Hand-over after visiting a dealer who supplies hobby pilots. They build their own small camera drones, crash them often and mend them at the field. He wants a bare frame for a four-rotor FPV craft with 4-inch propellers (101.6 mm discs), sold without motors or electronics, at 2,000 a year.

It must take these parts, which the pilots already own:
- four motors with M2 screws on 9, 12 or 13 mm circles and bases up to 20 mm across; each pulls 5 N
- a flight controller and a video unit, each on a 20 or 25.5 mm square (M2) or a 30.5 mm square (M3); the controller must be kept from motor vibration
- a receiver of 11 × 18 mm, its T antenna with limbs of 2.5 to 3.3 mm, and up to three antennas with stems of 3.2 to 5 mm
- a flight camera 19 to 20 mm wide with M2 side screws, tilting from 0 to 45 degrees
- an action camera of up to 50 g, whose two 3 mm fingers hang on an M3 bolt
- a battery of up to 110 g, changed between flights without tools.

The finished craft weighs about 300 g. It lands on grass and gravel, in dry weather. A fall of 0.3 m onto one motor must leave it fit to fly; we take that as 50 N upward at the motor.

The frame should weigh 80 g, loose parts not counted. With propellers off it must fit a case pocket 200 mm wide, 190 mm long and 50 mm high.

A pilot must be able to mend crash damage at one motor's corner in the field, with the boards left in place. One size of hex key should fit every screw that we supply.

We have a general mechanical workshop: casting, machining, sheet and wire work, printing, moulding, sewing and finishing, with the usual suppliers of stock and hardware. Nobody in that circle cuts carbon fibre.

# The design

**Two loads set the structure**

1. **Thrust and landing.** Thrust is 5 N at each motor, and a fall puts 50 N on one. The fall also stops a 300 g craft at about 50 / 0.3 = 167 m/s². The 110 g battery then pushes with 18 N and the 50 g action camera with 8 N.

**Placing four discs round a camera**

2. **A wide X.** The motors stand at (±70.5, ±56) from the centre, 180 mm apart on the diagonal. Front and rear discs clear each other by 112 − 101.6 = 10.4 mm. A square X on the same diagonal puts the disc edges 63.6 − 50.8 = 12.8 mm from the centre line. A 20 mm camera and its 2.3 mm side tabs already need 12.3 mm. The wide X leaves 19.7 mm, and about 3 mm between disc and camera cheek. A square of 141 mm would clear too, but its diagonal is 199 mm and every arm grows with it.

3. **Separate arms in a clamp.** Arms and deck cut as one plate need fewer screws, but one broken arm scraps the lot. Here each arm root lies between a bottom plate and a centre plate, held by three M2 screws from below. Clamp holes of 2.1 mm let those screws set the arm's angle.

**Arms that bend and plates that do not**

4. **Arms: 7075-T6, 3 mm thick, shaft 7.8 mm wide.**
   - At the outer clamp hole, 62.8 mm from the motor, about 7.6 mm of width is left. A landing gives 50 × 62.8 / (7.6 × 3² / 6) = 275 MPa, against a yield near 500.
   - At 2 mm thick the same sum gives 620 MPa, and the arm stays bent.
   - Thrust bends the shaft 5 × 60³ / (3 × 71,700 × 17.6) = 0.29 mm, plus what the clamp gives.
   - Carbon laminate would cut the four arms from about 26 g to 14 g, but we have nobody to cut it.
   - One shape serves both hands, turned over.

5. **Plates: 2 mm phenolic laminate.** Aluminium would nearly double their mass, and laminate insulates the boards. A landing pries the root's outer screw with up to 50 × 73.2 / 10.4 = 350 N. That is 170 MPa on an M2 thread's 2.07 mm²; even annealed 304 stainless yields only near 205. The nuts sit in hexagon pockets 0.6 mm deep, so only the screw needs a key. Epoxy round their flats keeps them there when the screws are out.

6. **Posts.** Four 5 mm aluminium posts and four 3.5 mm brass pillars, all 20 mm long, carry the top plate. They leave 15 mm above the controller plate for boards. The pillars are thinner because soft fittings sleeve over them.

**Keeping vibration from the controller**

7. **A soft block between the roots.** One TPU damper fills the gap between the arm roots and sends four bosses up through the centre plate. The controller plate screws only to brass inserts in those bosses. The damper's ring is 2.9 mm thick in a 3 mm gap, so the plates close on the arms. Four pips, 3.4 mm thick in all, are squeezed by 0.4 mm and hold it still.

8. **The board is turned 45 degrees.** Set square, a 20 mm board would put its holes exactly on the boss screws at (±10, ±10). Only 3 mm lies under the controller plate, so the board's screws are locked in as studs before the plate is fitted.

**Soft fittings that grip**

9. **Eleven TPU fittings from eight moulds.** They must stretch over things, hold them and take knocks. At 22,000 pieces a year, moulding beats printing on machine time.
   - *Motor guards* are also the feet. They click onto the arm tips, and the motor screws then clamp them by flanged aluminium spacers, four to a guard.
   - *Why spacers:* clamped through 1.4 mm of TPU alone, a motor could work loose in flight. The soft layer settles, and washers and thread locker do not bring back the lost grip. Each spacer reaches 1.3 mm into the TPU, so its flange nips the guard by 0.1 mm before the metal meets the arm. A screw pulling 300 N then presses on at least 1.6 mm² beside the arm's slot: 188 MPa, against a yield near 500. The spacers slide along the guard's slots to the motor's circle, and all sixteen weigh 0.5 g.
   - *Camera cheeks* hold the flight camera between tabs 20 mm apart. On a 19 mm camera each tab closes by 0.5 mm. Two holes and an arc slot set height and tilt.
   - *Camera base* has three lugs with 3.3 mm gaps for the action camera's fingers.
   - *Receiver tray* plugs its 4 mm deep well into the centre plate, below the video unit.
   - *Antenna mount* has three slit sockets that lean back 38 degrees, away from the discs. The *T antenna holder* slides up two rails behind it.

10. **Battery.** It sits on a 2 mm self-adhesive rubber pad under a 15 × 160 mm hook-and-loop strap with a wire loop. Both faces of the top plate are chamfered, because the strap runs round it.

11. **Wiring.** Motor leads run along the arms and enter at the open sides. They need tape, since the arms are metal. Two grooves in the tray, 4 and 1.6 mm wide, let the receiver's leads out from under the video unit.

**Making**

- Plates: drilled and routed from 2 mm laminate, with chamfered edges.
- Arms: routed from 3 mm sheet in one set-up, tumbled, anodised.
- Fittings: injection moulded. The cheeks, camera base and T antenna holder need one slide each; the guard, damper, tray and antenna mount use two-plate moulds. The mount's leaning bores are drilled in a jig.
- Posts and pillars: turned, knurled and tapped M2.
- Motor spacers: turned from 7075-T6 bar, anodised.
- Pad and strap tape: die-cut. Strap facing: laser-cut, folded and sewn. Strap loop: bent wire.
- Bought: 30 M2 screws with locking patch (four × 10, ten × 8, eight × 6, eight × 5), eight nuts and six heat-set inserts.

**Assembly**

1. Stand the twelve clamp screws in the bottom plate, heads on the bench. They locate the arms and the centre plate.
2. Add the arms, the damper with its inserts, the centre plate and the nuts. Once the screws are tight, run epoxy round each nut's flats, clear of the thread.
3. Screw on the posts, click in the tray and fit the controller plate.
4. Screw on the pillars while they are bare and can be held by their knurls.
5. Push each cheek down its pillar turned out by 55 degrees, swing it onto the nose and fit its screw from below.
6. Join the T antenna holder to the antenna mount and push both down the rear pillars.
7. Fit the top plate, camera base and pad. Press four spacers into each guard from below, and click the guards on.

To change an arm, take out its motor and three clamp screws, ease the other clamp screws and draw the arm out sideways.

**Check against the brief**

- Mass 80 g: **missed**. Volumes and densities give about 89 g without the strap. Carbon arms would close the gap, but an outside firm would have to cut them and they must first pass the landing test. Would you pay for that, or accept 89 g?
- Case pocket: **met** by the bare frame, 173 wide, 165 long and 45 mm high. With antennas in, it isn't shown: their sockets end 38 mm up, which leaves 12 mm. Can your pilots draw them out for the case?
- Motor patterns: **met**. The slots span 9 to 13 mm circles, and the guard's rim stays level with the arm within 21 mm.
- Thrust of 5 N: **met**, at 27 MPa in the arm. Even tripled at a hole's edge, that is about half of the alloy's fatigue strength, near 160.
- Landing at 50 N: **met** by the arm. The plates are **to be tested**; we estimate 65 MPa at their screws, of about 130. A 1 m fall would be near their limit.
- Grass and gravel: **open**. The clamp screws' heads stand only 2 − 1.3 = 0.7 mm above the guards' soles, so stones will strike them. The guards must be made taller before release.
- Board squares: **met**, but the pilot must take off the top and controller plates once, to lock in the controller's screws. On the controller and centre plates only 0.8 mm of laminate is left between the 25.5 and 30.5 mm squares' holes; trial drilling must show that it doesn't break out.
- Vibration: **to be tested**. An arm with its motor should resonate near 120 Hz, a speed that the motors pass through. If it reaches the controller, the damper needs softer bosses.
- Receiver: **met**; the well takes 11 × 18 mm. Antenna grip: **to be tested**.
- Camera width: **met**. Tilt to 45 degrees: **to be tested**. A body reaching 7 mm ahead of its screws will press the soft front rails aside above 30 degrees. Their inner faces must be cut back there first.
- Action camera: fit **met**; its hold in a landing is **to be tested**.
- Battery: changed without tools, **met**; hold **to be tested**.
- Arm change at the field: **to be tested**. Loose nuts would drop out of their open pockets when the craft is turned upside down, as a pilot will do to reach the clamp screws. So they are glued in. The bond round a nut is 13.9 × 0.6 = 8.3 mm²; at a cautious 5 MPa it holds 41 N, against a push of about 10 N on the key. The glue has still to be tested against the drag of the locking patches.
- One key: **met**, 1.3 mm throughout.

Carbon arms are not in the model that follows. The open tests and the changes named above hold up its release; the weight and the antennas wait for your answer.

design.py (build123d, millimetres) builds the pieces and their assembly, and ends with product, the parts list, where each made piece names the folder of its shop programs. Its other words: bodies: what moves as one, the first standing still; joins: how the copies of a body hold; joints: a tree, each at 0 in the pose drawn; order: each copy with the way it comes from, and how far; show: about six seconds of the product at work; slack: loose by nature, but captive; along: threaded on before the wire is fixed; beside: lies by the product; carries: the load of its use; yearly: how many are made in a year; spec: the ratings, loads, sizes and flows of such a product; turn: leaves its place by turning; tools: tool points with their payload. Part 1 of 2:

FILE: design.py
"""EVA4 4-inch FPV quadcopter frame with wide X arms. The nose points to -y; +x is the craft's left."""
import math

from build123d import *


ARM_STOCK = "aluminium 7075-T6"
PLATE_STOCK = "phenolic laminate"  # boxed by the clamp and the posts: as light as carbon
SOFT = "TPU"

# Outlines are lists of corners (x, y, radius); a symmetric one lists its +x half.

# ---- The stack
PLATE_T, ARM_T, POST_L = 2, 3, 20
EDGE = 0.25  # chamfer on the plates
ARM_Z = 4  # the guards' soles are the floor
BOTTOM_Z = ARM_Z - PLATE_T
CENTRE_Z = ARM_Z + ARM_T
DECK_Z = CENTRE_Z + PLATE_T
TOP_Z = DECK_Z + POST_L
ROOF_Z = TOP_Z + PLATE_T
M2, M2_PITCH, M2_HOLE = 2, 0.4, 2.2
M3_HOLE = 3.2
CLAMP_HOLE = 2.1  # close, so that the three screws of a root clock its arm
LEAD = 0.3  # chamfer at the mouth of a hole that is threaded over a screw or pillar
PLAY = 0.3  # a side, where a fitting stands clear
GRIP = 0.1  # a side, by which a fitting is drawn into what it grips
DRAFT, SLIGHT_DRAFT = 1, 0.5  # on the fittings' walls over 3 high, but for the seats that grip
SHUT_DRAFT = 4  # on walls with an opening in which the mould's halves meet


def slope(degrees):
    return math.tan(math.radians(degrees))


def pair(x, y):
    return [(x, y), (-x, y)]


def four(x, y):
    return pair(x, -y) + pair(x, y)


def both_sides(half):
    """A +x half that runs from front to rear, and its mirror image."""
    return half + [(-x, y, r) for x, y, r in reversed(half) if x]


def reflected(corners):
    """The same corners on the other side of y = 0, in the reverse order."""
    return [(x, -y, r) for x, y, r in reversed(corners) if y]


# ---- Where things stand
WHEELBASE, MOTOR_Y = 180, 56
MOTOR_X = math.sqrt((WHEELBASE / 2) ** 2 - MOTOR_Y**2)
ARM_ANGLE = 33
POST = (10, 25)
NOSE_PILLAR, TAIL_PILLAR = (12.2, -40), (10, 75)
OUTER_BOLT, INNER_BOLT = (17.7, 22), (8.2, 17.5)
CHEEK_BOLT = (12.6, -55.6)
BOSS = (10, 10)
DECK_Y = 50.2  # middle of the video unit
STACK_HOLES = [(20, M2_HOLE), (25.5, M2_HOLE), (30.5, M3_HOLE)]  # standard FPV board squares and their holes
CLAMP_BOLTS = four(*OUTER_BOLT) + four(*INNER_BOLT)
PILLARS = pair(*NOSE_PILLAR) + pair(*TAIL_PILLAR)

# ---- Arm: origin on the motor axis, x outward along the shaft
SHAFT_W = 7.8
MOTOR_BORE = 5
MOTOR_CIRCLES = (9, 13)  # the slots span the standard 9, 12 and 13 mm motor patterns
ARM_TIP = [(5.4, 7.1, 1), (9, 4.1, 8), (12.6, 2.4, 3), (15.6, 2.4, 1.2)]  # a straight tongue under the guard's cap
MOTOR_PAD = [(-9.3, SHAFT_W / 2, 6), (-5.4, 7.1, 1), (0, 5, 11), *ARM_TIP]
INNER_WINDOW = [(-6.3, 2.3, 0.8), (-11, 0, 0.8), (-6.3, -2.3, 0.8)]
OUTER_WINDOW = [(6.1, 2.8, 0.8), (6.1, -2.8, 0.8), (13.1, 0, 0.8)]
ROOT_Y = 13.4  # the root's edge along the damper
SHOULDER_R = 2.2  # the outline's tightest hollow
ROOT_HEEL = [(14.5, ROOT_Y, SHOULDER_R), (17.3, 11.7, 0.4)]
ROOT = [(14.6, 26.6, 2.5), (12, 28.3, 3), (7.5, 28.3, 3), (0, 22, 2), (0, ROOT_Y, 0.5), *ROOT_HEEL]  # frame coordinates; left and right butt on the centre line
ROOT_SLOT, ROOT_SLOT_W = [(3.6, 17), (5.2, 21.6)], 4.4  # lightens the root's inner end
ROOT_SHOULDERS = (17.8, 19.8)  # frame x at which the shaft's two edges leave the root

# ---- Plates
WAIST = [(21.6, -23.8, 3.4), (13.2, -1, 46), (22.2, 23.4, 3.4)]
BOTTOM_END = [(15.4, 26, 4), (12.2, 28.3, 3), (7.5, 28.3, 3), (0, 23, 6)]
BOTTOM_PLATE = both_sides(reflected(BOTTOM_END) + WAIST + BOTTOM_END)
BOTTOM_SLOT, BOTTOM_SLOT_X = (4.8, 21.4), 3.8
BOTTOM_SCREWS = CLAMP_BOLTS + four(*POST)  # their heads bear on the bottom plate's whole thickness
SINK_D, SINK = 4, 0.6  # screw heads and nuts lie this deep in the plates' top faces
NUT_POCKET, NUT_POCKET_R, NUT_TURN = 4.2, 0.55, 30  # holds the nut against turning; the M2x8 fills it to its top
TOP_SCREWS = four(*POST) + pair(*TAIL_PILLAR)
NOSE = [(0, -72.7, 1.5), (8.1, -66.1, 2), (9.5, -59.6, 1.2), (14.8, -58.2, 2.2), (14.8, -53.2, 2.2), (9, -50.6, 1.5), (9, -43.6, 1.5), (14.9, -42.7, 1.5), (14.9, -38, 3), (11.4, -28.4, 2.8), (16, -26.2, 4)]  # ears inside the cheeks
DECK_FLANK = [(11, 43.5, 10), (11, 56.5, 8), (20.4, 65.5, 3.4)]
REAR_DECK = [(17.2, 28.4, 3), (19.2, 36, 4), *DECK_FLANK, (15.6, 69.6, 3), (12, 69.8, 1.3), (13.2, 77.2, 2.5), (8.7, 78.6, 2.3), (7.2, 73.4, 2), (0, 69.3, 1.5)]
CENTRE_PLATE = both_sides(NOSE + WAIST + REAR_DECK)
NOSE_SLOT = both_sides([(2, -66.4, 1.8), (4.9, -44, 3), (4.9, -33, 3)])
BAY = 11.3  # half the length of the opening under the controller
TAIL_WINDOW = both_sides([(0, 60.4, 1.5), (5.2, 57.8, 1.2), (11, 66.5, 2), (9.2, 71.3, 1.2), (0, 66.4, 1.5)])

FLANK = [(14, -22.6, 4), (17, -18, 4), (12.7, -8, 22), (12.7, 8, 26), (18.2, 21.6, 3.5), (13.9, 27.8, 4), (15, 34.5, 8), (11.6, 47.5, 30)]
TOP_PLATE = both_sides([(0, -39, 6), (9.5, -43, 2), (15, -43, 0.8), (15, -38.5, 4), (12.4, -30.5, 8), *FLANK, (10.2, 61, 40), (13.1, 77.4, 2.6), (8.3, 78.2, 2.3), (6.4, 73, 2), (0, 69.6, 1.5)])
SPOKE_WINDOW = [(1.2, 3.7, 0.8), (10, 12.6, 0.8), (6, 15.7, 10), (1.2, 16.2, 0.8)]
SIDE_WINDOW = [(7.9, -7, 0.55), (7.9, 7, 0.55), (4.9, 2.9, 2), (4.9, -2.9, 2)]
WHEEL_WINDOWS = [[(sx * x, sy * y, r) for x, y, r in SPOKE_WINDOW] for sx, sy in four(1, 1)] + [[(sx * x, y, r) for x, y, r in SIDE_WINDOW] for sx in (1, -1)]
WHEEL_RIM = [(0, 21.5, 20), (11, 15.6, 0.8), (11.4, 19.9, 0.8)]
FRONT_WINDOW = [(1.1, -18.7, 0.8), (6.5, -18, 12), (11, -15.6, 0.8), (11.4, -19.9, 0.8), (5.6, -20.4, 3.8), (5.6, -27, 4), (8, -30.2, 0.8), (1.1, -28.2, 0.8)]
STRAP_WINDOW = both_sides([*WHEEL_RIM, (5.2, 20.2, 4.4), (5.2, 26.5, 3), (7.4, 29.3, 0.55), (0, 30.3, 20)])
LONG_WINDOW = [(1.1, 32.3, 0.8), (8.8, 31, 0.8), (10.3, 33.8, 1.5), (7.6, 45, 30), (6.2, 54, 0.8), (1.1, 56.6, 0.8)]
CHEVRON_WINDOW = both_sides([(0, 60.2, 1.5), (5.8, 57, 0.8), (6.2, 69.6, 0.8), (0, 65.8, 1.5)])

PAD_T, PAD_HOLE = 2, 4
PAD = both_sides([*reflected(WHEEL_RIM)[::-1], (5.6, -20.4, 3.8), (5.8, -29.2, 3.9), (13.3, -29.2, 3.4), *FLANK, (10.6, 54.2, 2.5), (6, 57, 0.8), (7.6, 45, 30), (10.4, 33, 1.5), (5.2, 27.2, 4), (5.2, 20.2, 4.4), *WHEEL_RIM[::-1]])

# A board's low-head screws are locked in the controller plate as studs, by nuts, before the plate goes on; the board then drops over them.
BOSS_D, BOSS_H = 6, 8
LOBE = [(11.6, -8.2, 0), (18, -4.1, 25), (24.2, -1.6, 0.5), (24.2, 1.6, 0.5), (18, 4.1, 25), (11.6, 8.2, 0)]
LOBE_ROOT, LOBE_SLIT = 11, 1.2
CONTROLLER_Z = ARM_Z + BOSS_H

# ---- Damper and receiver tray
DAMPER_T = ARM_T - 0.1  # its ring is just thinner than the arms, so that the plates close flat on the roots
PIP, PIP_D, PIP_H = (5.5, 12.4), 1.8, 0.5  # the clamp squeezes the ring only at a pip beside each boss
HEEL_RUN = (2 * ROOT_HEEL[1][0] - ROOT_HEEL[0][0], 2 * ROOT_HEEL[1][1] - ROOT_Y, 0)  # the heel's slope, carried on past the waist
DAMPER_END = [(x, y + GRIP, r) for x, y, r in (HEEL_RUN, ROOT_HEEL[0])]  # pressed between the four roots
BOSS_FOOT_D, BOSS_TOP_D = 6.3, 5.9  # drafted for the mould, and tight in the centre plate
DAMPER = both_sides([*reflected(DAMPER_END), *DAMPER_END])
DAMPER_CORE = 2.4  # the bosses are hollow under their inserts
INSERT_D, INSERT_L, INSERT_SEAT, INSERT_TEETH = 3.5, 4, 3.2, 16  # set hot: the knurl sinks into the seat
TRAY_T, TRAY_EDGE = 2, 0.4
TRAY = both_sides([(0, 27, 3), (9, 30, 5), (12.2, 32.4, 2), (16, 30.6, 3), (20, 35.6, 3.4), *DECK_FLANK, (15, 70.2, 3.6), (8.2, 65.6, 10), (4.8, 58.6, 1.5), (0, 61, 2)])
WELL = both_sides([(9.6, 32.6, 0), (6, 38, 5), (6, 52.4, 0), (0, 55.6, 2)])  # takes a receiver of 11 x 18
WELL_DEPTH, WELL_WALL = 4, 1  # the well is a tight plug in a window of the centre plate
CATCH_Y, CATCH_L, CATCH_OUT = 45, 10, 0.6  # a barb on each side of the well springs out under the plate
WIRE_WAYS = [(-4.5, 30, 4), (-3.5, 56.5, 1.6)]  # x, y and width: grooves under the video unit for the receiver's four leads and its coax
WAY_L, WAY_DEPTH = 8, 1.3

# ---- Motor guard: origin on the motor axis at the sole
GUARD_RIM_Z, GUARD_CAP_Z, GUARD_BEVEL_Z = 7.8, 8.8, 2.2
GUARD = [(-11.4, 3.9, 1), (-8.8, 4.1, 3), (-5.4, 7.1, 1), (0, 5, 11), (6.4, 8.1, 1.2), (11, 4.9, 10), (18.3, 3.6, 3.5)]
GUARD_SOLE = [(-9.2, 2.4, 0.6), (-7.6, 2.7, 2), (-5, 5.3, 1), (0, 4.6, 9), (5.8, 5.4, 1.2), (10.5, 4.2, 10), (17.2, 3, 2.9)]
GUARD_TOE = [(5, 0, 0), (19, 0, 0), (19, 1, 0)]  # the sole rises toward the tip
GUARD_RIM_X = 5.5
GUARD_CAP = [(13.8, 5, 0), (11.8, 2, 0.6), (12, 0.9, 0.4), (13, 0, 0.4)]
GUARD_RECESS, GUARD_RECESS_Z, GUARD_SCALLOP = 5.2, 2.6, 5.8  # room for the motor screws' heads on the spacers' flanges
SPACER_D, SPACER_L = 3.2, ARM_Z - GUARD_RECESS_Z - GRIP  # just shorter than the TPU is thick: the flange nips the guard, then metal meets the arm
SPACER_FLANGE_D, SPACER_FLANGE_T = 5, 0.4
SPACER_AT = MOTOR_CIRCLES[0] / 2 * math.sqrt(0.5)  # x and y on the smallest motor circle; they slide out along the slots
MOTOR_ROOM, RIM_RAMP = 21, 1.4  # within this circle the rim is level with the arm, so that a motor's base of up to 20 sits flat
CAP_LEAD = [(11.6, 0, 0), (13.4, 0, 0), (11.6, 0.6, 0)]  # ramp under the cap's lip, from the arm's face
BARB_W, BARB_H, BARB_L = 2, 0.8, 1.8  # clicks into the arm's inner window, and holds until the motor is screwed on

# ---- Cheek: origin between the nose pillars, on the centre plate; side outlines are (y, z, radius)
CAMERA_W = 20  # standard micro FPV camera, 19 to 20 wide, with M2 side screws
CHEEK_TOP, CHEEK_LIP, CHEEK_SKIRT, CHEEK_HEEL = 25, -3.6, -1.4, -2.8
CHEEK_INSIDE = [(CAMERA_W / 2, -1, 0), (CAMERA_W / 2, -22, 8), (8.5, -26.5, 10), (7.9, -32.2, 0)]
CHEEK_OUTSIDE = [(11.5, -32.2, 0), (12.6, -21.8, 9), (17.1, -15.4, 4), (14.5, -10.4, 4), (15, -1, 0)]
CHEEK_BEVEL, CHEEK_NOTCH = 1.8, 4  # underside
CHEEK_SEAT = [(-15.4, CHEEK_TOP, 0), (-6.9, CHEEK_TOP, 0), (-3.2, POST_L + PLATE_T, 0)]
CHEEK_SIDE = [(-32.2, -0.2, 0), (-32.2, 8.2, 8), (-24.6, 22.2, 3), *CHEEK_SEAT, (-3.2, POST_L, 0), (-1, POST_L, 0), (-1, 0, 0), (CHEEK_HEEL, 0, 0), (CHEEK_HEEL, -PLATE_T, 0), (-8, CHEEK_LIP, 0), (-25.4, CHEEK_LIP, 0), (-31, -1.5, 0)]
CHEEK_WINDOW = [(-27.6, 3.2, 0.8), (-14.6, 3.2, 0), (-14.9, 4.3, 0), (-16.9, 6.4, 0), (-14.6, 7.4, 4), (-13, 9.9, 0), (-9, 5.6, 1), (-7.2, 5.6, 0.6), (-7.4, 18.2, 1), (-14, 20.4, 6), (-21, 19, 4), (-27.6, 6.6, 3)]
TAB_T = 2.3
CAMERA_TAB = [(-14.9, 4.3, 0), (-19.6, 9.2, 0), (-19.7, 17.4, 2.4), (-14.2, 18.2, 0.6), (-14.2, 21, 0), (-10, 21, 0), (-11.2, 13.2, 3), (-13.2, 9.6, 0), (-12, 5, 0)]
CAMERA_PIVOT, CAMERA_TILT = (-17.2, 10), 45
CAMERA_STEP, CAMERA_LEAN = 2.7, 25  # a camera 19 high hangs in the second hole or the slot, and tilts from 0 to 45 degrees; the soft tabs close on it
TONGUE = (8, -11.5, 4, 8.7)  # corner and size of the key that fills the notch in the nose
SLEEVE_D, PILLAR_D = 5.8, 3.5  # the sleeves stretch over the pillars' knurls
SLEEVE_BORE = PILLAR_D - 2 * GRIP
CHEEK_SWING = 55  # it goes down its pillar turned out by this angle, then swings onto the nose

# ---- Action camera base: origin between the nose pillars, on the top plate
BASE_PLAN = both_sides([(0, -12.5, 0), (10, -15.4, 0), (16.3, -15.4, 0), (16.1, -13.3, 3), (14.5, -10.2, 4), (15.4, 1, 6), (13, 6.5, 1)])
BASE_SEAT = [(y, z - POST_L - PLATE_T, r) for y, z, r in CHEEK_SEAT]
BASE_RIDGE = [(-10.2, 6.3, 1.5), (-15.4, 3.6, 0)]
BASE_WING = [*BASE_SEAT, (6.5, 0, 0), (6.5, 2.2, 0), (-3.2, 2.2, 5), *BASE_RIDGE]
BASE_VALLEY = [(6.5, 2.6, 0), (-3, 2.8, 8)]
BASE_MIDDLE = [(-15.4, 2.6, 0), (-11.7, 3, 0), (-8, 3, 0), BASE_SEAT[-1], (6.5, 0, 0), *BASE_VALLEY, *BASE_RIDGE]
BASE_T = 1.6  # under the screws' heads
LUG_T, LUG_GAP, LUG_R, LUG_HOLE = 2.6, 3.3, 4.3, 3.3  # mini action-camera mount: two 3 mm fingers on an M3 bolt
LUG_AXIS = (-3.6, 9.7)
LUG_FOOT = [(-10.8, 5.2, 0), (-7.9, 6.4, 2), (-7.8, 9.7, 0), (0.2, 11.5, 0), (3.2, 5.2, 6), (6.4, 2.3, 0), (-5, 2.3, 0)]
LUG_BLEND, LUG_BLEND_AT, LUG_BLEND_W = 3.2, 3, 2.4  # radius, centre and width of the cove by which the outer lugs flow into the base

# ---- Tail: origin between the tail pillars, on the centre plate
# The mount carries both sleeves whole; the T antenna holder slides up two rails on their backs.
HOLDER_H, CROWN_Z = 11.5, 22
FLANK_X, FLANK_Y, FLANK_R = 11, 8.5, 0.8  # outer rear corner of the holder's legs, and of the mount above them
RING_AXIS, RING_D, RING_BORE = (11, -0.3), 8, 3.4
RING_X = (5.6, 14.7)  # inner and outer end
RING_GRIP = 2.4  # the bore narrows to this at its inner end, and grips a T antenna's limbs of 2.5 to 3.3
SLIT, RING_SLIT_ANGLE = 1, 50  # of rings and sockets; no thinner, for the mould's blades
FLARE_RISE, FLARE_ANGLE = 2.1, 118  # each ring swells into its leg, toward that angle
BRIDGE_Y, BRIDGE_Z, ARCH_R = 5.6, 9, 1  # the bar that joins the legs lies under the mount
RAIL_AT, RAIL_TURN, RAIL_D, RAIL_NECK = 5.3, 18, 2.4, 1.6  # behind each pillar, turned inward
RAIL_BARB, RAIL_BARB_H = 0.4, 1.6  # clicks in under the holder
CROWN = both_sides([(12.8, 0, 0), (12.8, 16.6, 3), (10, CROWN_Z, 2)])  # seen from the front
MOUNT_FRONT = [(0, 7.4, 6.5), (7.6, 1.3, 0), (7.6, 0, 0)]
MOUNT_BACK = [(FLANK_X, FLANK_Y, FLANK_R), (0, 11.6, 10)]
EAR_ROOM = 6.7  # round each ear of the top plate
COVE_Y, COVE_R, COVE_Z, COVE_ROOF = 1, 6.6, 16, 2.4  # the hollow in which the leads come out
SOCKET_D, SOCKET_BORE, SOCKET_LEAN = 7.8, 5, 38
SOCKETS = [((0, 14.6, 26.6), 0, 10.8), ((9, 10, 22.3), 14, 12.4), ((-9, 10, 22.3), -14, 12.4)]  # mouth, splay and diameter at the foot
SOCKET_L, SOCKET_BLEND = 20, 1.2
SOCKET_GRIP, SOCKET_DEPTH, COAX_D = 4, 8, 3  # behind its lead-in, the seat grips stems of 4.2 to 5, and the coax way those from 3.2

# ---- Posts
POST_D, POST_NECK_D, POST_NECK_L = 5, 4.6, 1.5
KNURL_STARTS, KNURL_ANGLE, KNURL_W, KNURL_DEPTH = 9, 30, 0.3, 0.1  # diamond knurl between the two necks
POST_THREAD, POST_DRILL = 5.5, 7.5
TAP_DRILL, POST_CHAMFER = 1.6, 0.2
POST_POINT = TAP_DRILL / 2 / math.tan(math.radians(59))

# ---- Strap: origin on the axis of the loop's bar
STRAP_W, STRAP_L = 15, 160
STRAP_LAP = 1.5 * STRAP_W  # the facing goes round the loop's bar and back under the tape
TAPE_T, FACING_T = 1.6, 0.8  # hook-and-loop nap left off
EYE_R = TAPE_T / 2
EYE_OUT = EYE_R + FACING_T
STRAP_END = STRAP_L - EYE_OUT
TAPE_START = 1.2
SEAM_INSET, SEAM_W, SEAM_DEPTH = 1.6, 0.15, 0.3
STITCH_BOX = (4, 12.6)  # the box and cross, and the edge seam from there on, are sewn through facing, tape and lap
WIRE_D, LOOP_W, LOOP_L, LOOP_GAP = 1.4, 18.6, 6.8, 0.4
LOOP_R = LOOP_L / 2  # each end is one half round, wide enough for hard wire
LOOP_STEEL = "stainless spring steel 301"  # hard, so that a pull on the strap does not open the butt
STRAP_DIP = math.atan(FACING_T / (STRAP_END - STRAP_LAP))  # it rests on its lap and its tip
STRAP_AT, STRAP_ANGLE = (-16, -148, EYE_OUT + STRAP_LAP * STRAP_DIP), 33.5
LOOP_DROOP = math.degrees(math.asin((STRAP_AT[2] - WIRE_D / 2) / LOOP_L) + STRAP_DIP)  # its free side lies on the floor

# ---- Screws: head diameter, head height, hexagon socket
BUTTON_HEAD = (3.5, 1.3, 1.3)
FLAT_HEAD = (3.8, 1, 1.3)
NUT_AF, NUT_H = 4, 1.6

UP = (Align.CENTER, Align.CENTER, Align.MIN)
DOWN = (Align.CENTER, Align.CENTER, Align.MAX)


def at(points, z, turn=(0, 0, 0)):
    return [Location((x, y, z), turn) for x, y in points]


def from_below(points, z):
    return at(points, z, (180, 0, 0))


def outline(corners, plane=Plane.XY):
    """A face with straight sides and rounded corners."""
    with BuildSketch(plane) as face:
        with BuildLine():
            FilletPolyline([c[:2] for c in corners], radius=[c[2] for c in corners], close=True)
        make_face()
    return face.sketch


def inset(corners, by):
    """The same outline, that much further in."""
    points = [Vector(c[:2]) for c in corners]
    hand = math.copysign(1, sum(a.cross(b).Z for a, b in zip(points, points[1:] + points[:1])))
    inward = [Vector(0, 0, hand).cross(b - a).normalized() for a, b in zip(points, points[1:] + points[:1])]
    moved = []
    for p, (*_, r), before, after in zip(points, corners, inward[-1:] + inward, inward):
        p += (before + after) * (by / (1 + before.dot(after)))
        moved.append((p.X, p.Y, r and r - math.copysign(by, hand * before.cross(after).Z)))
    return moved


def drafted(corners, plane, height, degrees=SLIGHT_DRAFT):
    """A prism that narrows from its outline on the plane, up or down."""
    with BuildPart() as prism:
        loft([outline(corners, plane), outline(inset(corners, abs(height) * slope(degrees)), plane.offset(height))], ruled=True)
    return prism.part


def flipped(corners):
    return [(-x, y, r) for x, y, r in corners]


def about_x(half):
    """A +y half that runs toward +x, and its mirror image."""
    return half + reflected(half)


def on_arm(x, y):
    """A point of the frame's rear left quarter, in the arm's coordinates."""
    p = Vector(x - MOTOR_X, y - MOTOR_Y).rotate(Axis.Z, -ARM_ANGLE)
    return p.X, p.Y


def shaft_edge(x, side):
    """The point of one edge of the arm's shaft that lies at the frame's x."""
    a, y = math.radians(ARM_ANGLE), side * SHAFT_W / 2
    return (x - MOTOR_X + y * math.sin(a)) / math.cos(a), y


def motor_slots(width):
    inner, outer = (d / 2 for d in MOTOR_CIRCLES)
    with BuildSketch() as slots:
        with PolarLocations((inner + outer) / 2, 4, start_angle=45):
            SlotCenterToCenter(outer - inner, width)
    return slots.sketch


def deck_holes():
    with BuildSketch() as holes:
        for square, d in STACK_HOLES:
            with Locations((0, DECK_Y)), GridLocations(square, square, 2, 2):
                Circle(d / 2)
    return holes.sketch


def round_well(margin):
    """The receiver's well with that margin all round."""
    with BuildSketch() as face:
        add(outline(WELL))
        offset(amount=margin)
    return face.sketch


def rim(part, end):
    """The edges of a plate's top (-1) or bottom (0) face, without those of its screw holes."""
    face = part.faces().sort_by(Axis.Z)[end]
    return [e for e in face.edges() if not (e.is_closed and e.radius < M3_HOLE / 2 + 0.1)]


def sleeve_bore():
    """A sleeve's bore, up from z = 0: it narrows from a lead-in at the foot, and grips the pillar with its upper half."""
    foot = SLEEVE_BORE / 2 + POST_L * slope(SLIGHT_DRAFT)
    with BuildPart() as bore:
        with BuildSketch(Plane.XZ):
            Polygon((0, 0), (foot + LEAD, 0), (foot, LEAD), (SLEEVE_BORE / 2, POST_L), (0, POST_L), align=None)
        revolve(axis=Axis.Z)
    return bore.part


def nut_pocket():
    with BuildSketch() as pocket:
        RegularPolygon(NUT_POCKET / 2, 6, major_radius=False, rotation=NUT_TURN)
        fillet(pocket.vertices(), NUT_POCKET_R)
    return pocket.sketch


def root_holes():
    return [on_arm(*p) for p in (OUTER_BOLT, INNER_BOLT, POST)]


def make_arm():
    root = [(*on_arm(x, y), r) for x, y, r in ROOT]
    rear, front = (shaft_edge(x, side) for x, side in zip(ROOT_SHOULDERS, (1, -1)))
    slot = [Vector(on_arm(*p)) for p in ROOT_SLOT]
    # the edges and the holes' mouths are broken by tumbling, and drawn square
    with BuildPart() as arm:
        with BuildSketch():
            add(outline([*about_x(MOTOR_PAD)[::-1], (*rear, SHOULDER_R), *root, (*front, SHOULDER_R)]))
            Circle(MOTOR_BORE / 2, mode=Mode.SUBTRACT)
            add([motor_slots(M2_HOLE), outline(INNER_WINDOW), outline(OUTER_WINDOW)], mode=Mode.SUBTRACT)
            SlotCenterPoint((slot[0] + slot[1]) / 2, slot[1], ROOT_SLOT_W, mode=Mode.SUBTRACT)
        extrude(amount=ARM_T)
        with Locations(*root_holes()):
            Hole(CLAMP_HOLE / 2)
    return arm.part


def make_bottom_plate():
    with BuildPart() as plate:
        with BuildSketch():
            add(outline(BOTTOM_PLATE))
            with Locations(*pair(BOTTOM_SLOT_X, 0)):
                RectangleRounded(*BOTTOM_SLOT, 1.5, mode=Mode.SUBTRACT)
        extrude(amount=PLATE_T)
        chamfer(rim(plate, 0) + rim(plate, -1), EDGE)
        with Locations(*from_below(BOTTOM_SCREWS, 0)):
            CounterSinkHole(CLAMP_HOLE / 2, CLAMP_HOLE / 2 + LEAD, counter_sink_angle=90)
    return plate.part


def make_centre_plate():
    with BuildSketch() as bay:
        Rectangle(2 * BOSS[0], 2 * BAY)
        with Locations(*four(*BOSS)):
            Circle(BOSS_D / 2)
        fillet(bay.vertices(), 0.5)
    with BuildPart() as plate:
        with BuildSketch():
            add(outline(CENTRE_PLATE))
            add([bay.sketch, outline(NOSE_SLOT), round_well(WELL_WALL - GRIP), outline(TAIL_WINDOW)], mode=Mode.SUBTRACT)
        extrude(amount=PLATE_T)
        chamfer(rim(plate, 0) + rim(plate, -1), EDGE)
        extrude(deck_holes(), PLATE_T, mode=Mode.SUBTRACT)
        with Locations(*PILLARS, *pair(*CHEEK_BOLT)):
            Hole(M2_HOLE / 2)
        with Locations(*from_below(BOTTOM_SCREWS, 0)):
            CounterSinkHole(CLAMP_HOLE / 2, CLAMP_HOLE / 2 + LEAD, counter_sink_angle=90)
        with BuildSketch(Plane.XY.offset(PLATE_T)), Locations(*CLAMP_BOLTS):
            add(nut_pocket())
        extrude(amount=-SINK, mode=Mode.SUBTRACT)
    return plate.part


def make_top_plate():
    windows = [*WHEEL_WINDOWS, FRONT_WINDOW, flipped(FRONT_WINDOW), STRAP_WINDOW, LONG_WINDOW, flipped(LONG_WINDOW), CHEVRON_WINDOW]
    with BuildPart() as plate:
        with BuildSketch():
            add(outline(TOP_PLATE))
            for window in windows:
                add(outline(window), mode=Mode.SUBTRACT)
        extrude(amount=PLATE_T)
        chamfer(rim(plate, 0) + rim(plate, -1), EDGE)
        with Locations(*pair(*NOSE_PILLAR)):
            Hole(M2_HOLE / 2)
        with Locations(*at(TOP_SCREWS, PLATE_T)):
            CounterBoreHole(M2_HOLE / 2, SINK_D / 2, SINK)
    return plate.part


def make_controller_plate():
    tip, tip_hole = STACK_HOLES[-1][0] / math.sqrt(2), STACK_HOLES[-1][1]
    lobe = outline([(LOBE_ROOT, -BOSS[1], 0), *LOBE, (LOBE_ROOT, BOSS[1], 0)])
    with BuildPart() as plate:
        with BuildSketch() as star:
            with PolarLocations(0, 4):
                add(lobe)
            with Locations(*four(*BOSS)):
                Circle(BOSS_D / 2)
            necks = [v for v in star.vertices() if abs(math.dist((abs(v.X), abs(v.Y)), BOSS) - BOSS_D / 2) < 0.01]
            fillet([v for v in necks if min(abs(v.X), abs(v.Y)) < BOSS[0] - 1], 0.8)
            with PolarLocations(tip, 4):
                Circle(tip_hole / 2, mode=Mode.SUBTRACT)
                Rectangle(tip_hole, LOBE_SLIT, align=(Align.MIN, Align.CENTER), mode=Mode.SUBTRACT)
        extrude(amount=PLATE_T)
        chamfer(rim(plate, -1), EDGE)
        for square, d in STACK_HOLES[:-1]:
            with PolarLocations(square / math.sqrt(2), 4):
                Hole(d / 2)
        with Locations(*at(four(*BOSS), PLATE_T)):
            CounterBoreHole(M2_HOLE / 2, SINK_D / 2, SINK)
    return plate.part


def make_battery_pad():
    with BuildPart() as pad:
        with BuildSketch():
            add(outline(PAD))
            for window in WHEEL_WINDOWS:
                add(outline(window), mode=Mode.SUBTRACT)
            with Locations(*four(*POST)):
                Circle(PAD_HOLE / 2, mode=Mode.SUBTRACT)
        extrude(amount=PAD_T)
    return pad.part


def make_damper():
    with BuildPart() as damper:
        # ring, flush with the plates' waist
        with BuildSketch():
            add(outline(DAMPER))
            add(outline(BOTTOM_PLATE), mode=Mode.INTERSECT)
            Rectangle(2 * BAY, 2 * BAY, mode=Mode.SUBTRACT)
        extrude(amount=DAMPER_T)
        with Locations(*at(four(*PIP), DAMPER_T)):
            Cylinder(PIP_D / 2, PIP_H, align=UP)
        # bosses, with seats for the inserts
        with Locations(*four(*BOSS)):
            Cone(BOSS_FOOT_D / 2, BOSS_TOP_D / 2, BOSS_H, align=UP)
        with Locations(*at(four(*BOSS), BOSS_H)):
            CounterBoreHole(DAMPER_CORE / 2, INSERT_SEAT / 2, INSERT_L)
    return damper.part


def make_receiver_tray():
    floor, side = TRAY_T - WELL_DEPTH - WELL_WALL, WELL[1][0] + WELL_WALL
    with BuildPart() as tray:
        extrude(outline(TRAY), TRAY_T, dir=(0, 0, 1))
        chamfer(rim(tray, -1), TRAY_EDGE)
        extrude(round_well(WELL_WALL), -floor, dir=(0, 0, -1))
        chamfer(rim(tray, 0), LEAD)
        # barbs
        with BuildSketch(Plane.XZ.offset(-CATCH_Y)):
            Polygon((side - LEAD, floor), (side + CATCH_OUT, -PLATE_T - GRIP), (side + CATCH_OUT, -PLATE_T), (side - LEAD, -PLATE_T), align=None)
            mirror(about=Plane.YZ)
        extrude(amount=CATCH_L / 2, both=True)
        add(drafted(WELL, Plane.XY.offset(TRAY_T), -WELL_DEPTH, DRAFT), mode=Mode.SUBTRACT)
        for x, y, width in WIRE_WAYS:
            with Locations((x, y, TRAY_T)):
                Box(width, WAY_L, WAY_DEPTH, align=DOWN, mode=Mode.SUBTRACT)
        extrude(deck_holes(), TRAY_T, mode=Mode.SUBTRACT)
    return tray.part


def guard_seat():
    """Where the arm's end lies in the guard."""
    with BuildSketch() as seat:
        add(outline(about_x(MOTOR_PAD)))
        offset(amount=-GRIP)
    return seat.sketch


def behind_cap():
    tip_x = GUARD[-1][0]
    return outline(about_x([(0, tip_x, 0), (GUARD_CAP[0][0], tip_x, 0), *GUARD_CAP]))


def under_cap():
    # the pocket for the arm's tongue opens through the sole, so that it can be moulded
    with BuildPart() as pocket:
        with BuildSketch(Plane.XZ), Locations((0, CENTRE_Z)):
            add(outline(CAP_LEAD))
            Rectangle(GUARD[-1][0], CENTRE_Z, align=(Align.MIN, Align.MAX))
        extrude(amount=SHAFT_W, both=True)
        extrude(guard_seat(), GUARD_CAP_Z, dir=(0, 0, 1), mode=Mode.INTERSECT)
        with BuildSketch(Plane.XY.offset(GUARD_RIM_Z)):
            add(behind_cap())
        extrude(amount=GUARD_CAP_Z, dir=(-slope(SHUT_DRAFT), 0, -1), mode=Mode.SUBTRACT)
    return pocket.part.solids().sort_by(Axis.X)[-1]


def make_motor_guard():
    tip_x = GUARD[-1][0]
    with BuildPart() as guard:
        # bevelled sole and the body over it
        loft([outline(about_x(GUARD_SOLE)), outline(about_x(GUARD), Plane.XY.offset(GUARD_BEVEL_Z))], ruled=True)
        add(drafted(about_x(GUARD), Plane.XY.offset(GUARD_BEVEL_Z), GUARD_CAP_Z - GUARD_BEVEL_Z))
        extrude(outline(GUARD_TOE, Plane.XZ), tip_x, both=True, mode=Mode.SUBTRACT)
        # bed for the motor pad, with a rim round the tip
        with Locations((GUARD_RIM_X, 0, ARM_Z)):
            Box(2 * tip_x, tip_x, GUARD_CAP_Z, align=(Align.MAX, Align.CENTER, Align.MIN), mode=Mode.SUBTRACT)
        with BuildSketch(Plane.XY.offset(ARM_Z)):
            add(guard_seat())
            add(behind_cap(), mode=Mode.INTERSECT)
        extrude(amount=GUARD_CAP_Z, mode=Mode.SUBTRACT)
        with Locations((0, 0, CENTRE_Z)):
            Cone(MOTOR_ROOM / 2, MOTOR_ROOM / 2 + RIM_RAMP, GUARD_RIM_Z - CENTRE_Z, align=UP, mode=Mode.SUBTRACT)
        # cap over the tip
        with BuildSketch(Plane.XY.offset(GUARD_RIM_Z)):
            add(behind_cap())
        extrude(amount=GUARD_CAP_Z, mode=Mode.SUBTRACT)
        add(under_cap(), mode=Mode.SUBTRACT)
        # barb, with its ramp toward the arm's root
        with BuildSketch(Plane.XZ), Locations((INNER_WINDOW[0][0], ARM_Z)):
            Polygon((0, 0), (0, BARB_H), (-BARB_L / 4, BARB_H), (-BARB_L, 0), align=None)
        extrude(amount=BARB_W / 2, both=True)
        # motor screws
        extrude(motor_slots(SPACER_D - 2 * GRIP), ARM_Z, mode=Mode.SUBTRACT)
        for mouth, roof in zip(motor_slots(GUARD_SCALLOP).faces(), motor_slots(GUARD_RECESS).faces()):
            loft([mouth, Pos(Z=GUARD_RECESS_Z) * roof], ruled=True, mode=Mode.SUBTRACT)
    return guard.part


def make_motor_spacer():
    """Origin on the flange's upper face, which bears on the guard."""
    with BuildPart() as spacer:
        Cylinder(SPACER_D / 2, SPACER_L, align=UP)
        Cylinder(SPACER_FLANGE_D / 2, SPACER_FLANGE_T, align=DOWN)
        Hole(M2_HOLE / 2)
    return spacer.part


def nose_groove():
    """The room of the centre plate in the cheek."""
    with BuildPart() as groove:
        with BuildSketch(Plane((0, -NOSE_PILLAR[1], 0))):
            add(outline(CENTRE_PLATE))
            offset(amount=PLAY)
        extrude(amount=-PLATE_T - PLAY)
    return groove.part


def make_left_cheek():
    x, y = NOSE_PILLAR
    plan = CHEEK_INSIDE + CHEEK_OUTSIDE
    sole = CHEEK_INSIDE + [(u - CHEEK_BEVEL, v, r) for u, v, r in CHEEK_OUTSIDE]
    bolt = (CHEEK_BOLT[0], CHEEK_BOLT[1] - y)
    inner, outer = min(plan)[0] - PLAY, max(plan)[0]
    with BuildPart() as cheek:
        # wall: its plan, cut to its side view
        loft([outline(sole, Plane.XY.offset(CHEEK_LIP)), outline(plan, Plane.XY.offset(CHEEK_SKIRT))], ruled=True)
        extrude(outline(plan, Plane.XY.offset(CHEEK_SKIRT)), 2 * CHEEK_TOP, dir=(0, 0, 1))
        add(drafted(CHEEK_SIDE, Plane.YZ.offset(inner), outer - inner), mode=Mode.INTERSECT)
        add(drafted(CHEEK_WINDOW, Plane.YZ.offset(outer), inner - outer), mode=Mode.SUBTRACT)
        # camera tab with its pivot, second hole and tilt slot
        with BuildSketch(Plane.YZ.offset(CAMERA_W / 2)):
            add(outline(CAMERA_TAB))
            with Locations(CAMERA_PIVOT):
                Circle(M2 / 2, mode=Mode.SUBTRACT)
                with PolarLocations(CAMERA_STEP, 1, 90 - CAMERA_LEAN):
                    Circle(M2 / 2, mode=Mode.SUBTRACT)
            SlotArc(Edge.make_circle(2 * CAMERA_STEP, Plane(CAMERA_PIVOT), 90 - CAMERA_TILT, 90), M2, mode=Mode.SUBTRACT)
        extrude(amount=TAB_T)
        # sleeve on the pillar
        with Locations((x, 0)):
            Cylinder(SLEEVE_D / 2, POST_L, align=UP)
            add(sleeve_bore(), mode=Mode.SUBTRACT)
        # key and groove for the edge of the nose
        with Locations((*TONGUE[:2], -PLATE_T)):
            Box(*TONGUE[2:], PLATE_T, align=(Align.MIN,) * 3)
        add(nose_groove(), mode=Mode.SUBTRACT)
        # seat for the insert, and a notch in the lip for its screw
        with Locations(bolt):
            Cylinder(INSERT_SEAT / 2, INSERT_L, align=UP, mode=Mode.SUBTRACT)
        with Locations((*bolt, -PLATE_T)):
            Box(CAMERA_W, CHEEK_NOTCH, PLATE_T, align=DOWN, mode=Mode.SUBTRACT)
    return cheek.part


def make_right_cheek():
    with BuildPart() as cheek:
        add(mirror(make_left_cheek(), Plane.YZ, mode=Mode.PRIVATE))
    return cheek.part


def make_camera_base():
    pitch, half = LUG_T + LUG_GAP, 1.5 * LUG_T + LUG_GAP
    wider = LUG_AXIS[1] * slope(SLIGHT_DRAFT)  # at the foot; the lugs have their size at the bolt
    with BuildPart() as lugs:
        # a cove on each side, swept along the base's top
        with BuildLine(Plane.YZ) as valley:
            FilletPolyline([c[:2] for c in (*BASE_VALLEY, BASE_RIDGE[0])], radius=BASE_VALLEY[1][2])
        with BuildSketch(Plane(valley.line @ 0, x_dir=(1, 0, 0), z_dir=valley.line % 0)):
            with Locations((0, -LUG_T / 2)):
                Rectangle(2 * (half + LUG_BLEND_W), LUG_BLEND_W + LUG_T / 2, align=(Align.CENTER, Align.MIN))
            with Locations(*pair(half + LUG_BLEND_AT, LUG_BLEND_AT)):
                Circle(LUG_BLEND, mode=Mode.SUBTRACT)
        sweep(path=valley.line)
        with BuildSketch():
            Rectangle(2 * (half + wider), 2 * CAMERA_W)
        extrude(amount=CAMERA_W, taper=SLIGHT_DRAFT)
        with BuildSketch(Plane.YZ):
            add(outline(LUG_FOOT))
            with Locations(LUG_AXIS):
                Circle(LUG_R)
        extrude(amount=CAMERA_W, both=True, mode=Mode.INTERSECT)
        with BuildSketch(), Locations(*pair(pitch / 2, 0)):
            Rectangle(LUG_GAP - 2 * wider, 2 * CAMERA_W)
        extrude(amount=CAMERA_W, taper=-SLIGHT_DRAFT, mode=Mode.SUBTRACT)
    with BuildPart() as base:
        # wings on the cheeks, visor between them
        extrude(outline(BASE_WING, Plane.YZ), CAMERA_W, both=True)
        Box(CAMERA_W - 2 * PLAY, 2 * CAMERA_W, CAMERA_W, mode=Mode.SUBTRACT)
        extrude(outline(BASE_MIDDLE, Plane.YZ), CAMERA_W / 2 - PLAY, both=True)
        extrude(outline(BASE_PLAN), CAMERA_W, both=True, mode=Mode.INTERSECT)
        # three lugs
        add(lugs.part)
        with Locations(Plane.YZ), Locations(LUG_AXIS):
            Hole(LUG_HOLE / 2)
        # screw seats
        with Locations(*[(x, 0, BASE_T) for x, _ in pair(*NOSE_PILLAR)]):
            Cylinder(SINK_D / 2, LUG_R, align=UP, mode=Mode.SUBTRACT)
            Hole(M2_HOLE / 2)
    return base.part


def keyhole(z, less=0):
    """The section of the rail behind the left sleeve, or of its groove, and the middle of its bead."""
    turned = Location((TAIL_PILLAR[0], 0, z), (0, 0, RAIL_TURN))
    with BuildSketch(Plane(turned)) as section:
        Rectangle(RAIL_NECK - 2 * less, RAIL_AT, align=(Align.CENTER, Align.MIN))
        with Locations((0, RAIL_AT)):
            Circle(RAIL_D / 2 - less)
    return section.sketch, tuple((turned * Pos(Y=RAIL_AT)).position)[:2]


def rail():
    section, bead = keyhole(HOLDER_H)
    with BuildPart() as key:
        extrude(section, -HOLDER_H, taper=SLIGHT_DRAFT)
        with Locations(bead):
            Cone(RAIL_D / 2, RAIL_D / 2 + RAIL_BARB, RAIL_BARB_H, align=UP)
    return key.part


def rail_groove():
    """Tight on the rail at the top, with a recess for the barb at the foot."""
    section, bead = keyhole(0, GRIP / 2)
    with BuildPart() as groove:
        extrude(section, HOLDER_H, taper=SLIGHT_DRAFT)
        with Locations((*bead, RAIL_BARB_H + 2 * GRIP)):
            Cylinder(RAIL_D / 2 + RAIL_BARB + GRIP, RING_D, align=DOWN)
    return groove.part


def ring_way():
    """The tapered bore and the slit of the left ring."""
    start, length = RING_X[0] - PLAY, RING_X[1] - RING_X[0] + PLAY
    with BuildPart() as way, Locations(Plane.YZ.offset(start)), Locations(Location(RING_AXIS, RING_SLIT_ANGLE)):
        Cone(RING_GRIP / 2, RING_BORE / 2, length, align=UP)
        Box(RING_D, SLIT, length, align=(Align.MIN, Align.CENTER, Align.MIN))
    return way.part


def holder_arch():
    """The room between the holder's legs, under and before its bridge."""
    flank = lambda z, r=0: (RING_X[0] - z * slope(DRAFT), z, r)
    with BuildPart() as arch:
        extrude(outline(both_sides([flank(-RING_D), flank(BRIDGE_Z, ARCH_R)]), Plane.XZ), 2 * RING_D, dir=(0, 1, 0))
        extrude(outline(both_sides([flank(-RING_D), flank(HOLDER_H)]), Plane.XZ), BRIDGE_Y, dir=(0, 1, 0))
    return arch.part


def make_t_antenna_holder():
    front = SLEEVE_D / 2
    with BuildPart() as holder:
        # leg and bridge, against the back of the sleeve
        add(drafted([(front, 0, 0), (FLANK_Y, 0, 0), (FLANK_Y, HOLDER_H, 0), (front, HOLDER_H, 0)], Plane.YZ, FLANK_X))
        fillet(holder.faces().sort_by(Axis.X)[-1].edges().sort_by(Axis.Y)[-1], FLANK_R)
        # ring, which swells into the leg
        for x, rise, more in ((0, FLARE_RISE, FLANK_X * slope(SLIGHT_DRAFT)), (FLANK_X, FLARE_RISE, 0), (RING_X[1], 0, 0)):
            with BuildSketch(Plane.YZ.offset(x)), Locations(RING_AXIS), PolarLocations(rise, 1, FLARE_ANGLE):
                Ellipse(RING_D / 2 + rise + more, RING_D / 2 + more)
        loft(ruled=True)
        add([holder_arch(), ring_way(), rail_groove()], mode=Mode.SUBTRACT)
        mirror(about=Plane.YZ)
    return holder.part


def socket_mouths():
    """At each mouth: z along the socket, x toward its slit."""
    lean = math.radians(SOCKET_LEAN)
    axes = [Vector(0, math.sin(lean), math.cos(lean)) * math.cos(math.radians(s)) + Vector(math.sin(math.radians(s)), 0, 0) for _, s, _ in SOCKETS]
    return [Plane(at, x_dir=Vector(0, 0, 1) - axis * axis.Z, z_dir=axis) for (at, *_), axis in zip(SOCKETS, axes)]


def socket_slits():
    with BuildPart() as slits, Locations(*socket_mouths()):
        Box(SOCKET_D, SLIT, SOCKET_L, align=(Align.MIN, Align.CENTER, Align.MAX))
    return slits.part


def cove():
    with BuildPart() as hollow:
        with BuildSketch(Plane.XZ.offset(-COVE_Y)):
            Polygon((0, 0), (COVE_R + COVE_Z * slope(SHUT_DRAFT), 0), (COVE_R, COVE_Z), (COVE_R - COVE_ROOF, COVE_Z + COVE_ROOF), (0, COVE_Z + COVE_ROOF), align=None)
        revolve(axis=Axis((0, COVE_Y, 0), (0, 0, 1)))
    return hollow.part


def mount_body():
    """The antenna mount before its sockets are slit and drilled."""
    pillars, blend_z, top = pair(TAIL_PILLAR[0], 0), CROWN_Z + SOCKET_BLEND, HOLDER_H + SOCKET_L
    with BuildPart() as mount:
        # crown, with the middle socket blended into it, cut to the plan
        extrude(outline(CROWN, Plane.XZ), SOCKET_L, both=True)
        with Locations(socket_mouths()[0]):
            Cone(SOCKETS[0][2] / 2, SOCKET_D / 2, SOCKET_L, align=DOWN)
        fillet(mount.edges().filter_by(GeomType.ELLIPSE).filter_by_position(Axis.Z, CROWN_Z - 0.1, CROWN_Z + 0.1), SOCKET_BLEND)
        add(drafted(both_sides([(FLANK_X, -1, 0), *MOUNT_BACK]), Plane.XY.offset(blend_z), HOLDER_H - blend_z), mode=Mode.INTERSECT)
        for mouth, (*_, foot_d) in zip(socket_mouths(), SOCKETS):
            with Locations(mouth):
                Cone(foot_d / 2, SOCKET_D / 2, SOCKET_L, align=DOWN)
        # trimmed to the underside and the front wall
        behind = inset(both_sides([*MOUNT_FRONT, (SOCKET_L, 0, 0), (SOCKET_L, SOCKET_L, 0)]), (POST_L - top) * slope(SHUT_DRAFT))
        add(drafted(behind, Plane.XY.offset(top), HOLDER_H - top, SHUT_DRAFT), mode=Mode.INTERSECT)
        add(cove(), mode=Mode.SUBTRACT)
        # room for the top plate's ears
        with Locations(*at(pillars, POST_L)):
            Cylinder(EAR_ROOM / 2, PLATE_T + BUTTON_HEAD[1], align=UP, mode=Mode.SUBTRACT)
        # sleeves and their rails
        add([rail(), mirror(rail(), Plane.YZ, mode=Mode.PRIVATE)])
        taper = POST_L / 2 * slope(SLIGHT_DRAFT)
        with Locations(*pillars):
            Cone(SLEEVE_D / 2 - taper, SLEEVE_D / 2 + taper, POST_L, align=UP)
            add(sleeve_bore(), mode=Mode.SUBTRACT)
    return mount.part


def mount_moulding():
    with BuildPart() as mount:
        add(mount_body())
        add(socket_slits(), mode=Mode.SUBTRACT)
    return mount.part


def make_antenna_mount():
    lead, point = (SOCKET_BORE - SOCKET_GRIP) / 2, (SOCKET_GRIP - COAX_D) / 2 / math.tan(math.radians(59))
    with BuildPart() as way:
        with BuildSketch(Plane.XZ):
            Polygon((0, 0), (0, -SOCKET_L), (COAX_D / 2, -SOCKET_L), (COAX_D / 2, -SOCKET_DEPTH - point), (SOCKET_GRIP / 2, -SOCKET_DEPTH), (SOCKET_GRIP / 2, -lead), (SOCKET_BORE / 2, 0), align=None)
        revolve(axis=Axis.Z)
    with BuildPart() as mount:
        add(mount_moulding())
        with Locations(*socket_mouths()):
            add(way.part, mode=Mode.SUBTRACT)
    return mount.part


def make_post():
    r, neck, c = POST_D / 2, POST_NECK_D / 2, POST_CHAMFER
    with BuildPart() as post:
        with BuildSketch(Plane.XZ):
            Polygon((0, POST_DRILL + POST_POINT), (TAP_DRILL / 2, POST_DRILL), (TAP_DRILL / 2, POST_THREAD), (M2 / 2, POST_THREAD), (M2 / 2, 0), (neck - c, 0), (neck, c), (neck, POST_NECK_L), (r, POST_NECK_L + r - neck), (r, POST_L / 2), (0, POST_L / 2), align=None)
        revolve(axis=Axis.Z)
        mirror(about=Plane.XY.offset(POST_L / 2))
        # one set of helical grooves for each hand
        with BuildSketch(Plane.XY.offset(POST_NECK_L / 2)) as grooves, PolarLocations(r, KNURL_STARTS, start_angle=7):
            Polygon((-KNURL_DEPTH, 0), (KNURL_DEPTH, -KNURL_W), (KNURL_DEPTH, KNURL_W), align=None)
        length = POST_L - POST_NECK_L
        twist = math.degrees(length * math.tan(math.radians(KNURL_ANGLE)) / r)
        for hand in (1, -1):
            add([Solid.extrude_linear_with_rotation(face, (0, 0, 0), (0, 0, length), hand * twist) for face in grooves.sketch.faces()], mode=Mode.SUBTRACT)
    return post.part


def make_pillar():
    # knurled for pliers and for its sleeve; the knurl is drawn plain
    with BuildPart() as pillar:
        Cylinder(PILLAR_D / 2, POST_L, align=UP)
        chamfer(pillar.edges().filter_by(GeomType.CIRCLE), POST_CHAMFER)
        with Locations(Plane.XY.offset(POST_L), Plane(origin=(0, 0, 0), z_dir=(0, 0, -1))):
            CounterBoreHole(TAP_DRILL / 2, M2 / 2, POST_THREAD)
    return pillar.part


def tongue(start, inset=0):
    """The strap's outline from start to its round tip."""
    r, centre = STRAP_W / 2 - inset, STRAP_END - STRAP_W / 2
    with BuildSketch() as face:
        with BuildLine():
            Polyline((centre, r), (start, r), (start, -r), (centre, -r))
            ThreePointArc((centre, -r), (centre + r, 0), (centre, r))
        make_face()
    return face.sketch

def stitches():
    """The lines of the stitching: the edge seam, which begins as the box's first side, the box's far side and its cross."""
    (near, far), half = STITCH_BOX, STRAP_W / 2 - SEAM_INSET
    return tongue(near, SEAM_INSET).wire(), [((near, -half), (far, half)), ((far, half), (far, -half)), ((far, -half), (near, half))]


def make_strap_tape():
    with BuildPart() as tape:
        extrude(tongue(TAPE_START), TAPE_T, dir=(0, 0, 1))
    return tape.part


def make_strap_facing():
    with BuildPart() as facing:
        with BuildSketch(Plane.XY.offset(EYE_R)):
            add(tongue(0))
        extrude(amount=FACING_T)
        # the end, folded round the loop's bar and under the tape
        with BuildSketch(Plane.XZ):
            Circle(EYE_OUT)
            Circle(EYE_R, mode=Mode.SUBTRACT)
            Rectangle(STRAP_W, STRAP_W, align=(Align.MIN, Align.CENTER), mode=Mode.SUBTRACT)
            with Locations((0, -EYE_R)):
                Rectangle(STRAP_LAP, FACING_T, align=(Align.MIN, Align.MAX))
        extrude(amount=STRAP_W / 2, both=True)
        # channels in which the stitching lies
        with BuildSketch(Plane.XY.offset(EYE_OUT)):
            add(tongue(STITCH_BOX[0] - SEAM_W / 2, SEAM_INSET - SEAM_W / 2))
            add(tongue(STITCH_BOX[0] + SEAM_W / 2, SEAM_INSET + SEAM_W / 2), mode=Mode.SUBTRACT)
            for a, b in stitches()[1]:
                with Locations(Location(a, math.degrees(math.atan2(b[1] - a[1], b[0] - a[0])))):
                    Rectangle(math.dist(a, b), SEAM_W, align=(Align.MIN, Align.CENTER))
        extrude(amount=-SEAM_DEPTH, mode=Mode.SUBTRACT)
    return facing.part


def make_strap_loop():
    straight = LOOP_W / 2 - LOOP_R
    with BuildPart() as loop:
        with BuildLine() as path:
            Line((0, LOOP_GAP / 2), (0, straight))
            CenterArc((-LOOP_R, straight), LOOP_R, 0, 180)
            Line((-LOOP_L, straight), (-LOOP_L, -straight))
            CenterArc((-LOOP_R, -straight), LOOP_R, 180, 180)
            Line((0, -straight), (0, -LOOP_GAP / 2))
        with BuildSketch(Plane.XZ.offset(-LOOP_GAP / 2)):
            Circle(WIRE_D / 2)
        sweep(path=path.line)
    return loop.part


def make_button_screw(length):
    d, h, key = BUTTON_HEAD
    with BuildPart() as screw:
        with BuildSketch(Plane.XZ):
            with BuildLine():
                Polyline((0.6 * key + 0.2, h), (0, h), (0, -length), (M2 / 2 - 0.2, -length), (M2 / 2, 0.2 - length), (M2 / 2, 0), (d / 2, 0), (d / 2, 0.25))
                RadiusArc((d / 2, 0.25), (0.6 * key + 0.2, h), -d / 2)
            make_face()
        revolve(axis=Axis.Z)
        with BuildSketch(Plane.XY.offset(h)):
            RegularPolygon(key / 2, 6, major_radius=False)
        extrude(amount=-0.7 * h, mode=Mode.SUBTRACT)
    return screw.part


def make_flat_screw(length):
    d, h, key = FLAT_HEAD
    with BuildPart() as screw:
        Cylinder(d / 2, h, align=UP)
        Cylinder(M2 / 2, length, align=DOWN)
        ends = screw.edges().filter_by(GeomType.CIRCLE).sort_by(Axis.Z)
        chamfer([ends[0], ends[-1]], 0.2)
        with BuildSketch(Plane.XY.offset(h)):
            RegularPolygon(key / 2, 6, major_radius=False)
        extrude(amount=-0.8 * h, mode=Mode.SUBTRACT)
    return screw.part


def make_nut():
    with BuildPart() as nut:
        with BuildSketch():
            RegularPolygon(NUT_AF / 2, 6, major_radius=False)
        extrude(amount=NUT_H)
        with BuildSketch(Plane.XZ):
            Polygon((M2 / 2, 0), (NUT_AF / 2, 0), (NUT_AF / 2 + 0.4, 0.3), (NUT_AF / 2 + 0.4, NUT_H - 0.3), (NUT_AF / 2, NUT_H), (M2 / 2, NUT_H), align=None)
        revolve(axis=Axis.Z, mode=Mode.INTERSECT)
    return nut.part


def make_insert():
    depth = (INSERT_D - INSERT_SEAT) / 2
    with BuildPart() as insert:
        Cylinder(INSERT_D / 2, INSERT_L, align=UP)
        chamfer(insert.edges().filter_by(GeomType.CIRCLE), 0.2)
        with BuildSketch(), PolarLocations(INSERT_D / 2 + depth, INSERT_TEETH):
            RegularPolygon(2 * depth, 4)
        extrude(amount=INSERT_L, mode=Mode.SUBTRACT)
        Hole(M2 / 2)
    return insert.part


def heading(degrees):
    return [math.cos(math.radians(degrees)), math.sin(math.radians(degrees)), 0]


# front left, front right, rear left, rear right: motor axis and the angle of its arm
MOTORS = list(zip(four(MOTOR_X, MOTOR_Y), (-ARM_ANGLE, ARM_ANGLE - 180, ARM_ANGLE, 180 - ARM_ANGLE)))
STRAP_PLACE = Location(STRAP_AT, (0, 0, STRAP_ANGLE)) * Location((0, 0, 0), (0, math.degrees(STRAP_DIP), 0))

if __name__ == "__main__":
    arm, guard, post, pillar, nut, insert = make_arm(), make_motor_guard(), make_post(), make_pillar(), make_nut(), make_insert()
    spacer = make_motor_spacer()
    button5, button8 = make_button_screw(5), make_button_screw(8)
    flat6, flat10 = make_flat_screw(6), make_flat_screw(10)
    turned_over = Location((0, 0, ARM_T), (180, 0, 0))
    arms = [Location((x, y, ARM_Z), (0, 0, angle)) * (Location() if x * y > 0 else turned_over) for (x, y), angle in MOTORS]
    assembly = Compound(children=[
        Location((0, 0, CENTRE_Z)) * make_centre_plate(),  # Centre plate-1
        Location((0, 0, BOTTOM_Z)) * make_bottom_plate(),  # Bottom plate-1
        Location((0, 0, TOP_Z)) * make_top_plate(),  # Top plate-1
        Location((0, 0, CONTROLLER_Z)) * make_controller_plate(),  # Controller plate-1
        *[place * arm for place in arms],  # Arm
        *[Location((x, y, 0), (0, 0, angle)) * guard for (x, y), angle in MOTORS],  # Motor guard
        *[Location((x, y, 0), (0, 0, angle)) * place * spacer for (x, y), angle in MOTORS for place in at(four(SPACER_AT, SPACER_AT), GUARD_RECESS_Z)],  # Motor spacer
        Location((0, 0, ARM_Z)) * make_damper(),  # Damper-1
        Location((0, 0, DECK_Z)) * make_receiver_tray(),  # Receiver tray-1
        Location((0, NOSE_PILLAR[1], DECK_Z)) * make_left_cheek(),  # Left cheek-1
        Location((0, NOSE_PILLAR[1], DECK_Z)) * make_right_cheek(),  # Right cheek-1
        Location((0, NOSE_PILLAR[1], ROOF_Z)) * make_camera_base(),  # Camera base-1
        Location((0, TAIL_PILLAR[1], DECK_Z)) * make_t_antenna_holder(),  # T antenna holder-1
        Location((0, TAIL_PILLAR[1], DECK_Z)) * make_antenna_mount(),  # Antenna mount-1
        Location((0, 0, ROOF_Z)) * make_battery_pad(),  # Battery pad-1
        *[place * post for place in at(four(*POST), DECK_Z)],  # Post
        *[place * pillar for place in at(PILLARS, DECK_Z)],  # Pillar
        *[place * insert for place in at(four(*BOSS), CONTROLLER_Z - INSERT_L) + at(pair(*CHEEK_BOLT), DECK_Z)],  # Insert
        *[place * nut for place in at(CLAMP_BOLTS, DECK_Z - SINK, (0, 0, NUT_TURN))],  # Nut
        *[place * flat10 for place in from_below(four(*POST), BOTTOM_Z)],  # Flat screw M2x10
        *[place * flat6 for place in at(four(*POST), ROOF_Z - SINK) + from_below(PILLARS, CENTRE_Z)],  # Flat screw M2x6
        *[place * button8 for place in from_below(CLAMP_BOLTS, BOTTOM_Z) + at(pair(*NOSE_PILLAR), ROOF_Z + BASE_T)],  # Button screw M2x8
        *[place * button5 for place in at(four(*BOSS), CONTROLLER_Z + PLATE_T - SINK) + at(pair(*TAIL_PILLAR), ROOF_Z - SINK) + from_below(pair(*CHEEK_BOLT), CENTRE_Z)],  # Button screw M2x5
        STRAP_PLACE * Location((0, 0, -EYE_R)) * make_strap_tape(),  # Strap tape-1
        STRAP_PLACE * make_strap_facing(),  # Strap facing-1
        STRAP_PLACE * Location((0, 0, 0), (0, -LOOP_DROOP, 0)) * make_strap_loop(),  # Strap loop-1
    ])


def copies(piece, first, last):
    return [f"{piece}-{n}" for n in range(first, last + 1)]


def made(name, material, finish, **more):
    return {name: {"folder": name.lower().replace(" ", "_"), "material": material, "finish": finish, **more}}


def put(names, way, travel):
    return {"put": names, "from": way, "travel": travel}


def screw(name, kind, length, finish):
    # the patch keeps it from shaking loose
    return {name: {"bought": f"{kind} M{M2}x{length} with locking patch", "material": "stainless steel 304", "finish": finish, "threads": [{"male": True, "d": M2, "pitch": M2_PITCH, "from": [0, 0, 0], "to": [0, 0, -length]}]}}


CARBON_LOOK, BLACK, WHITE = "#4a4a4c plastic", "#2e2e2e plastic", "#f2f2f0 plastic"
ABOVE, BELOW = [0, 0, 1], [0, 0, -1]
MOTOR_THRUST, BATTERY_KG, ACTION_CAMERA_KG = 5, 0.11, 0.05
LANDING = 50  # newtons on one motor pad, when the 0.3 kg craft drops 0.3 m onto that guard

product = {
    "name": "EVA4 4-inch FPV quadcopter frame, XH",
    "yearly": 2000,
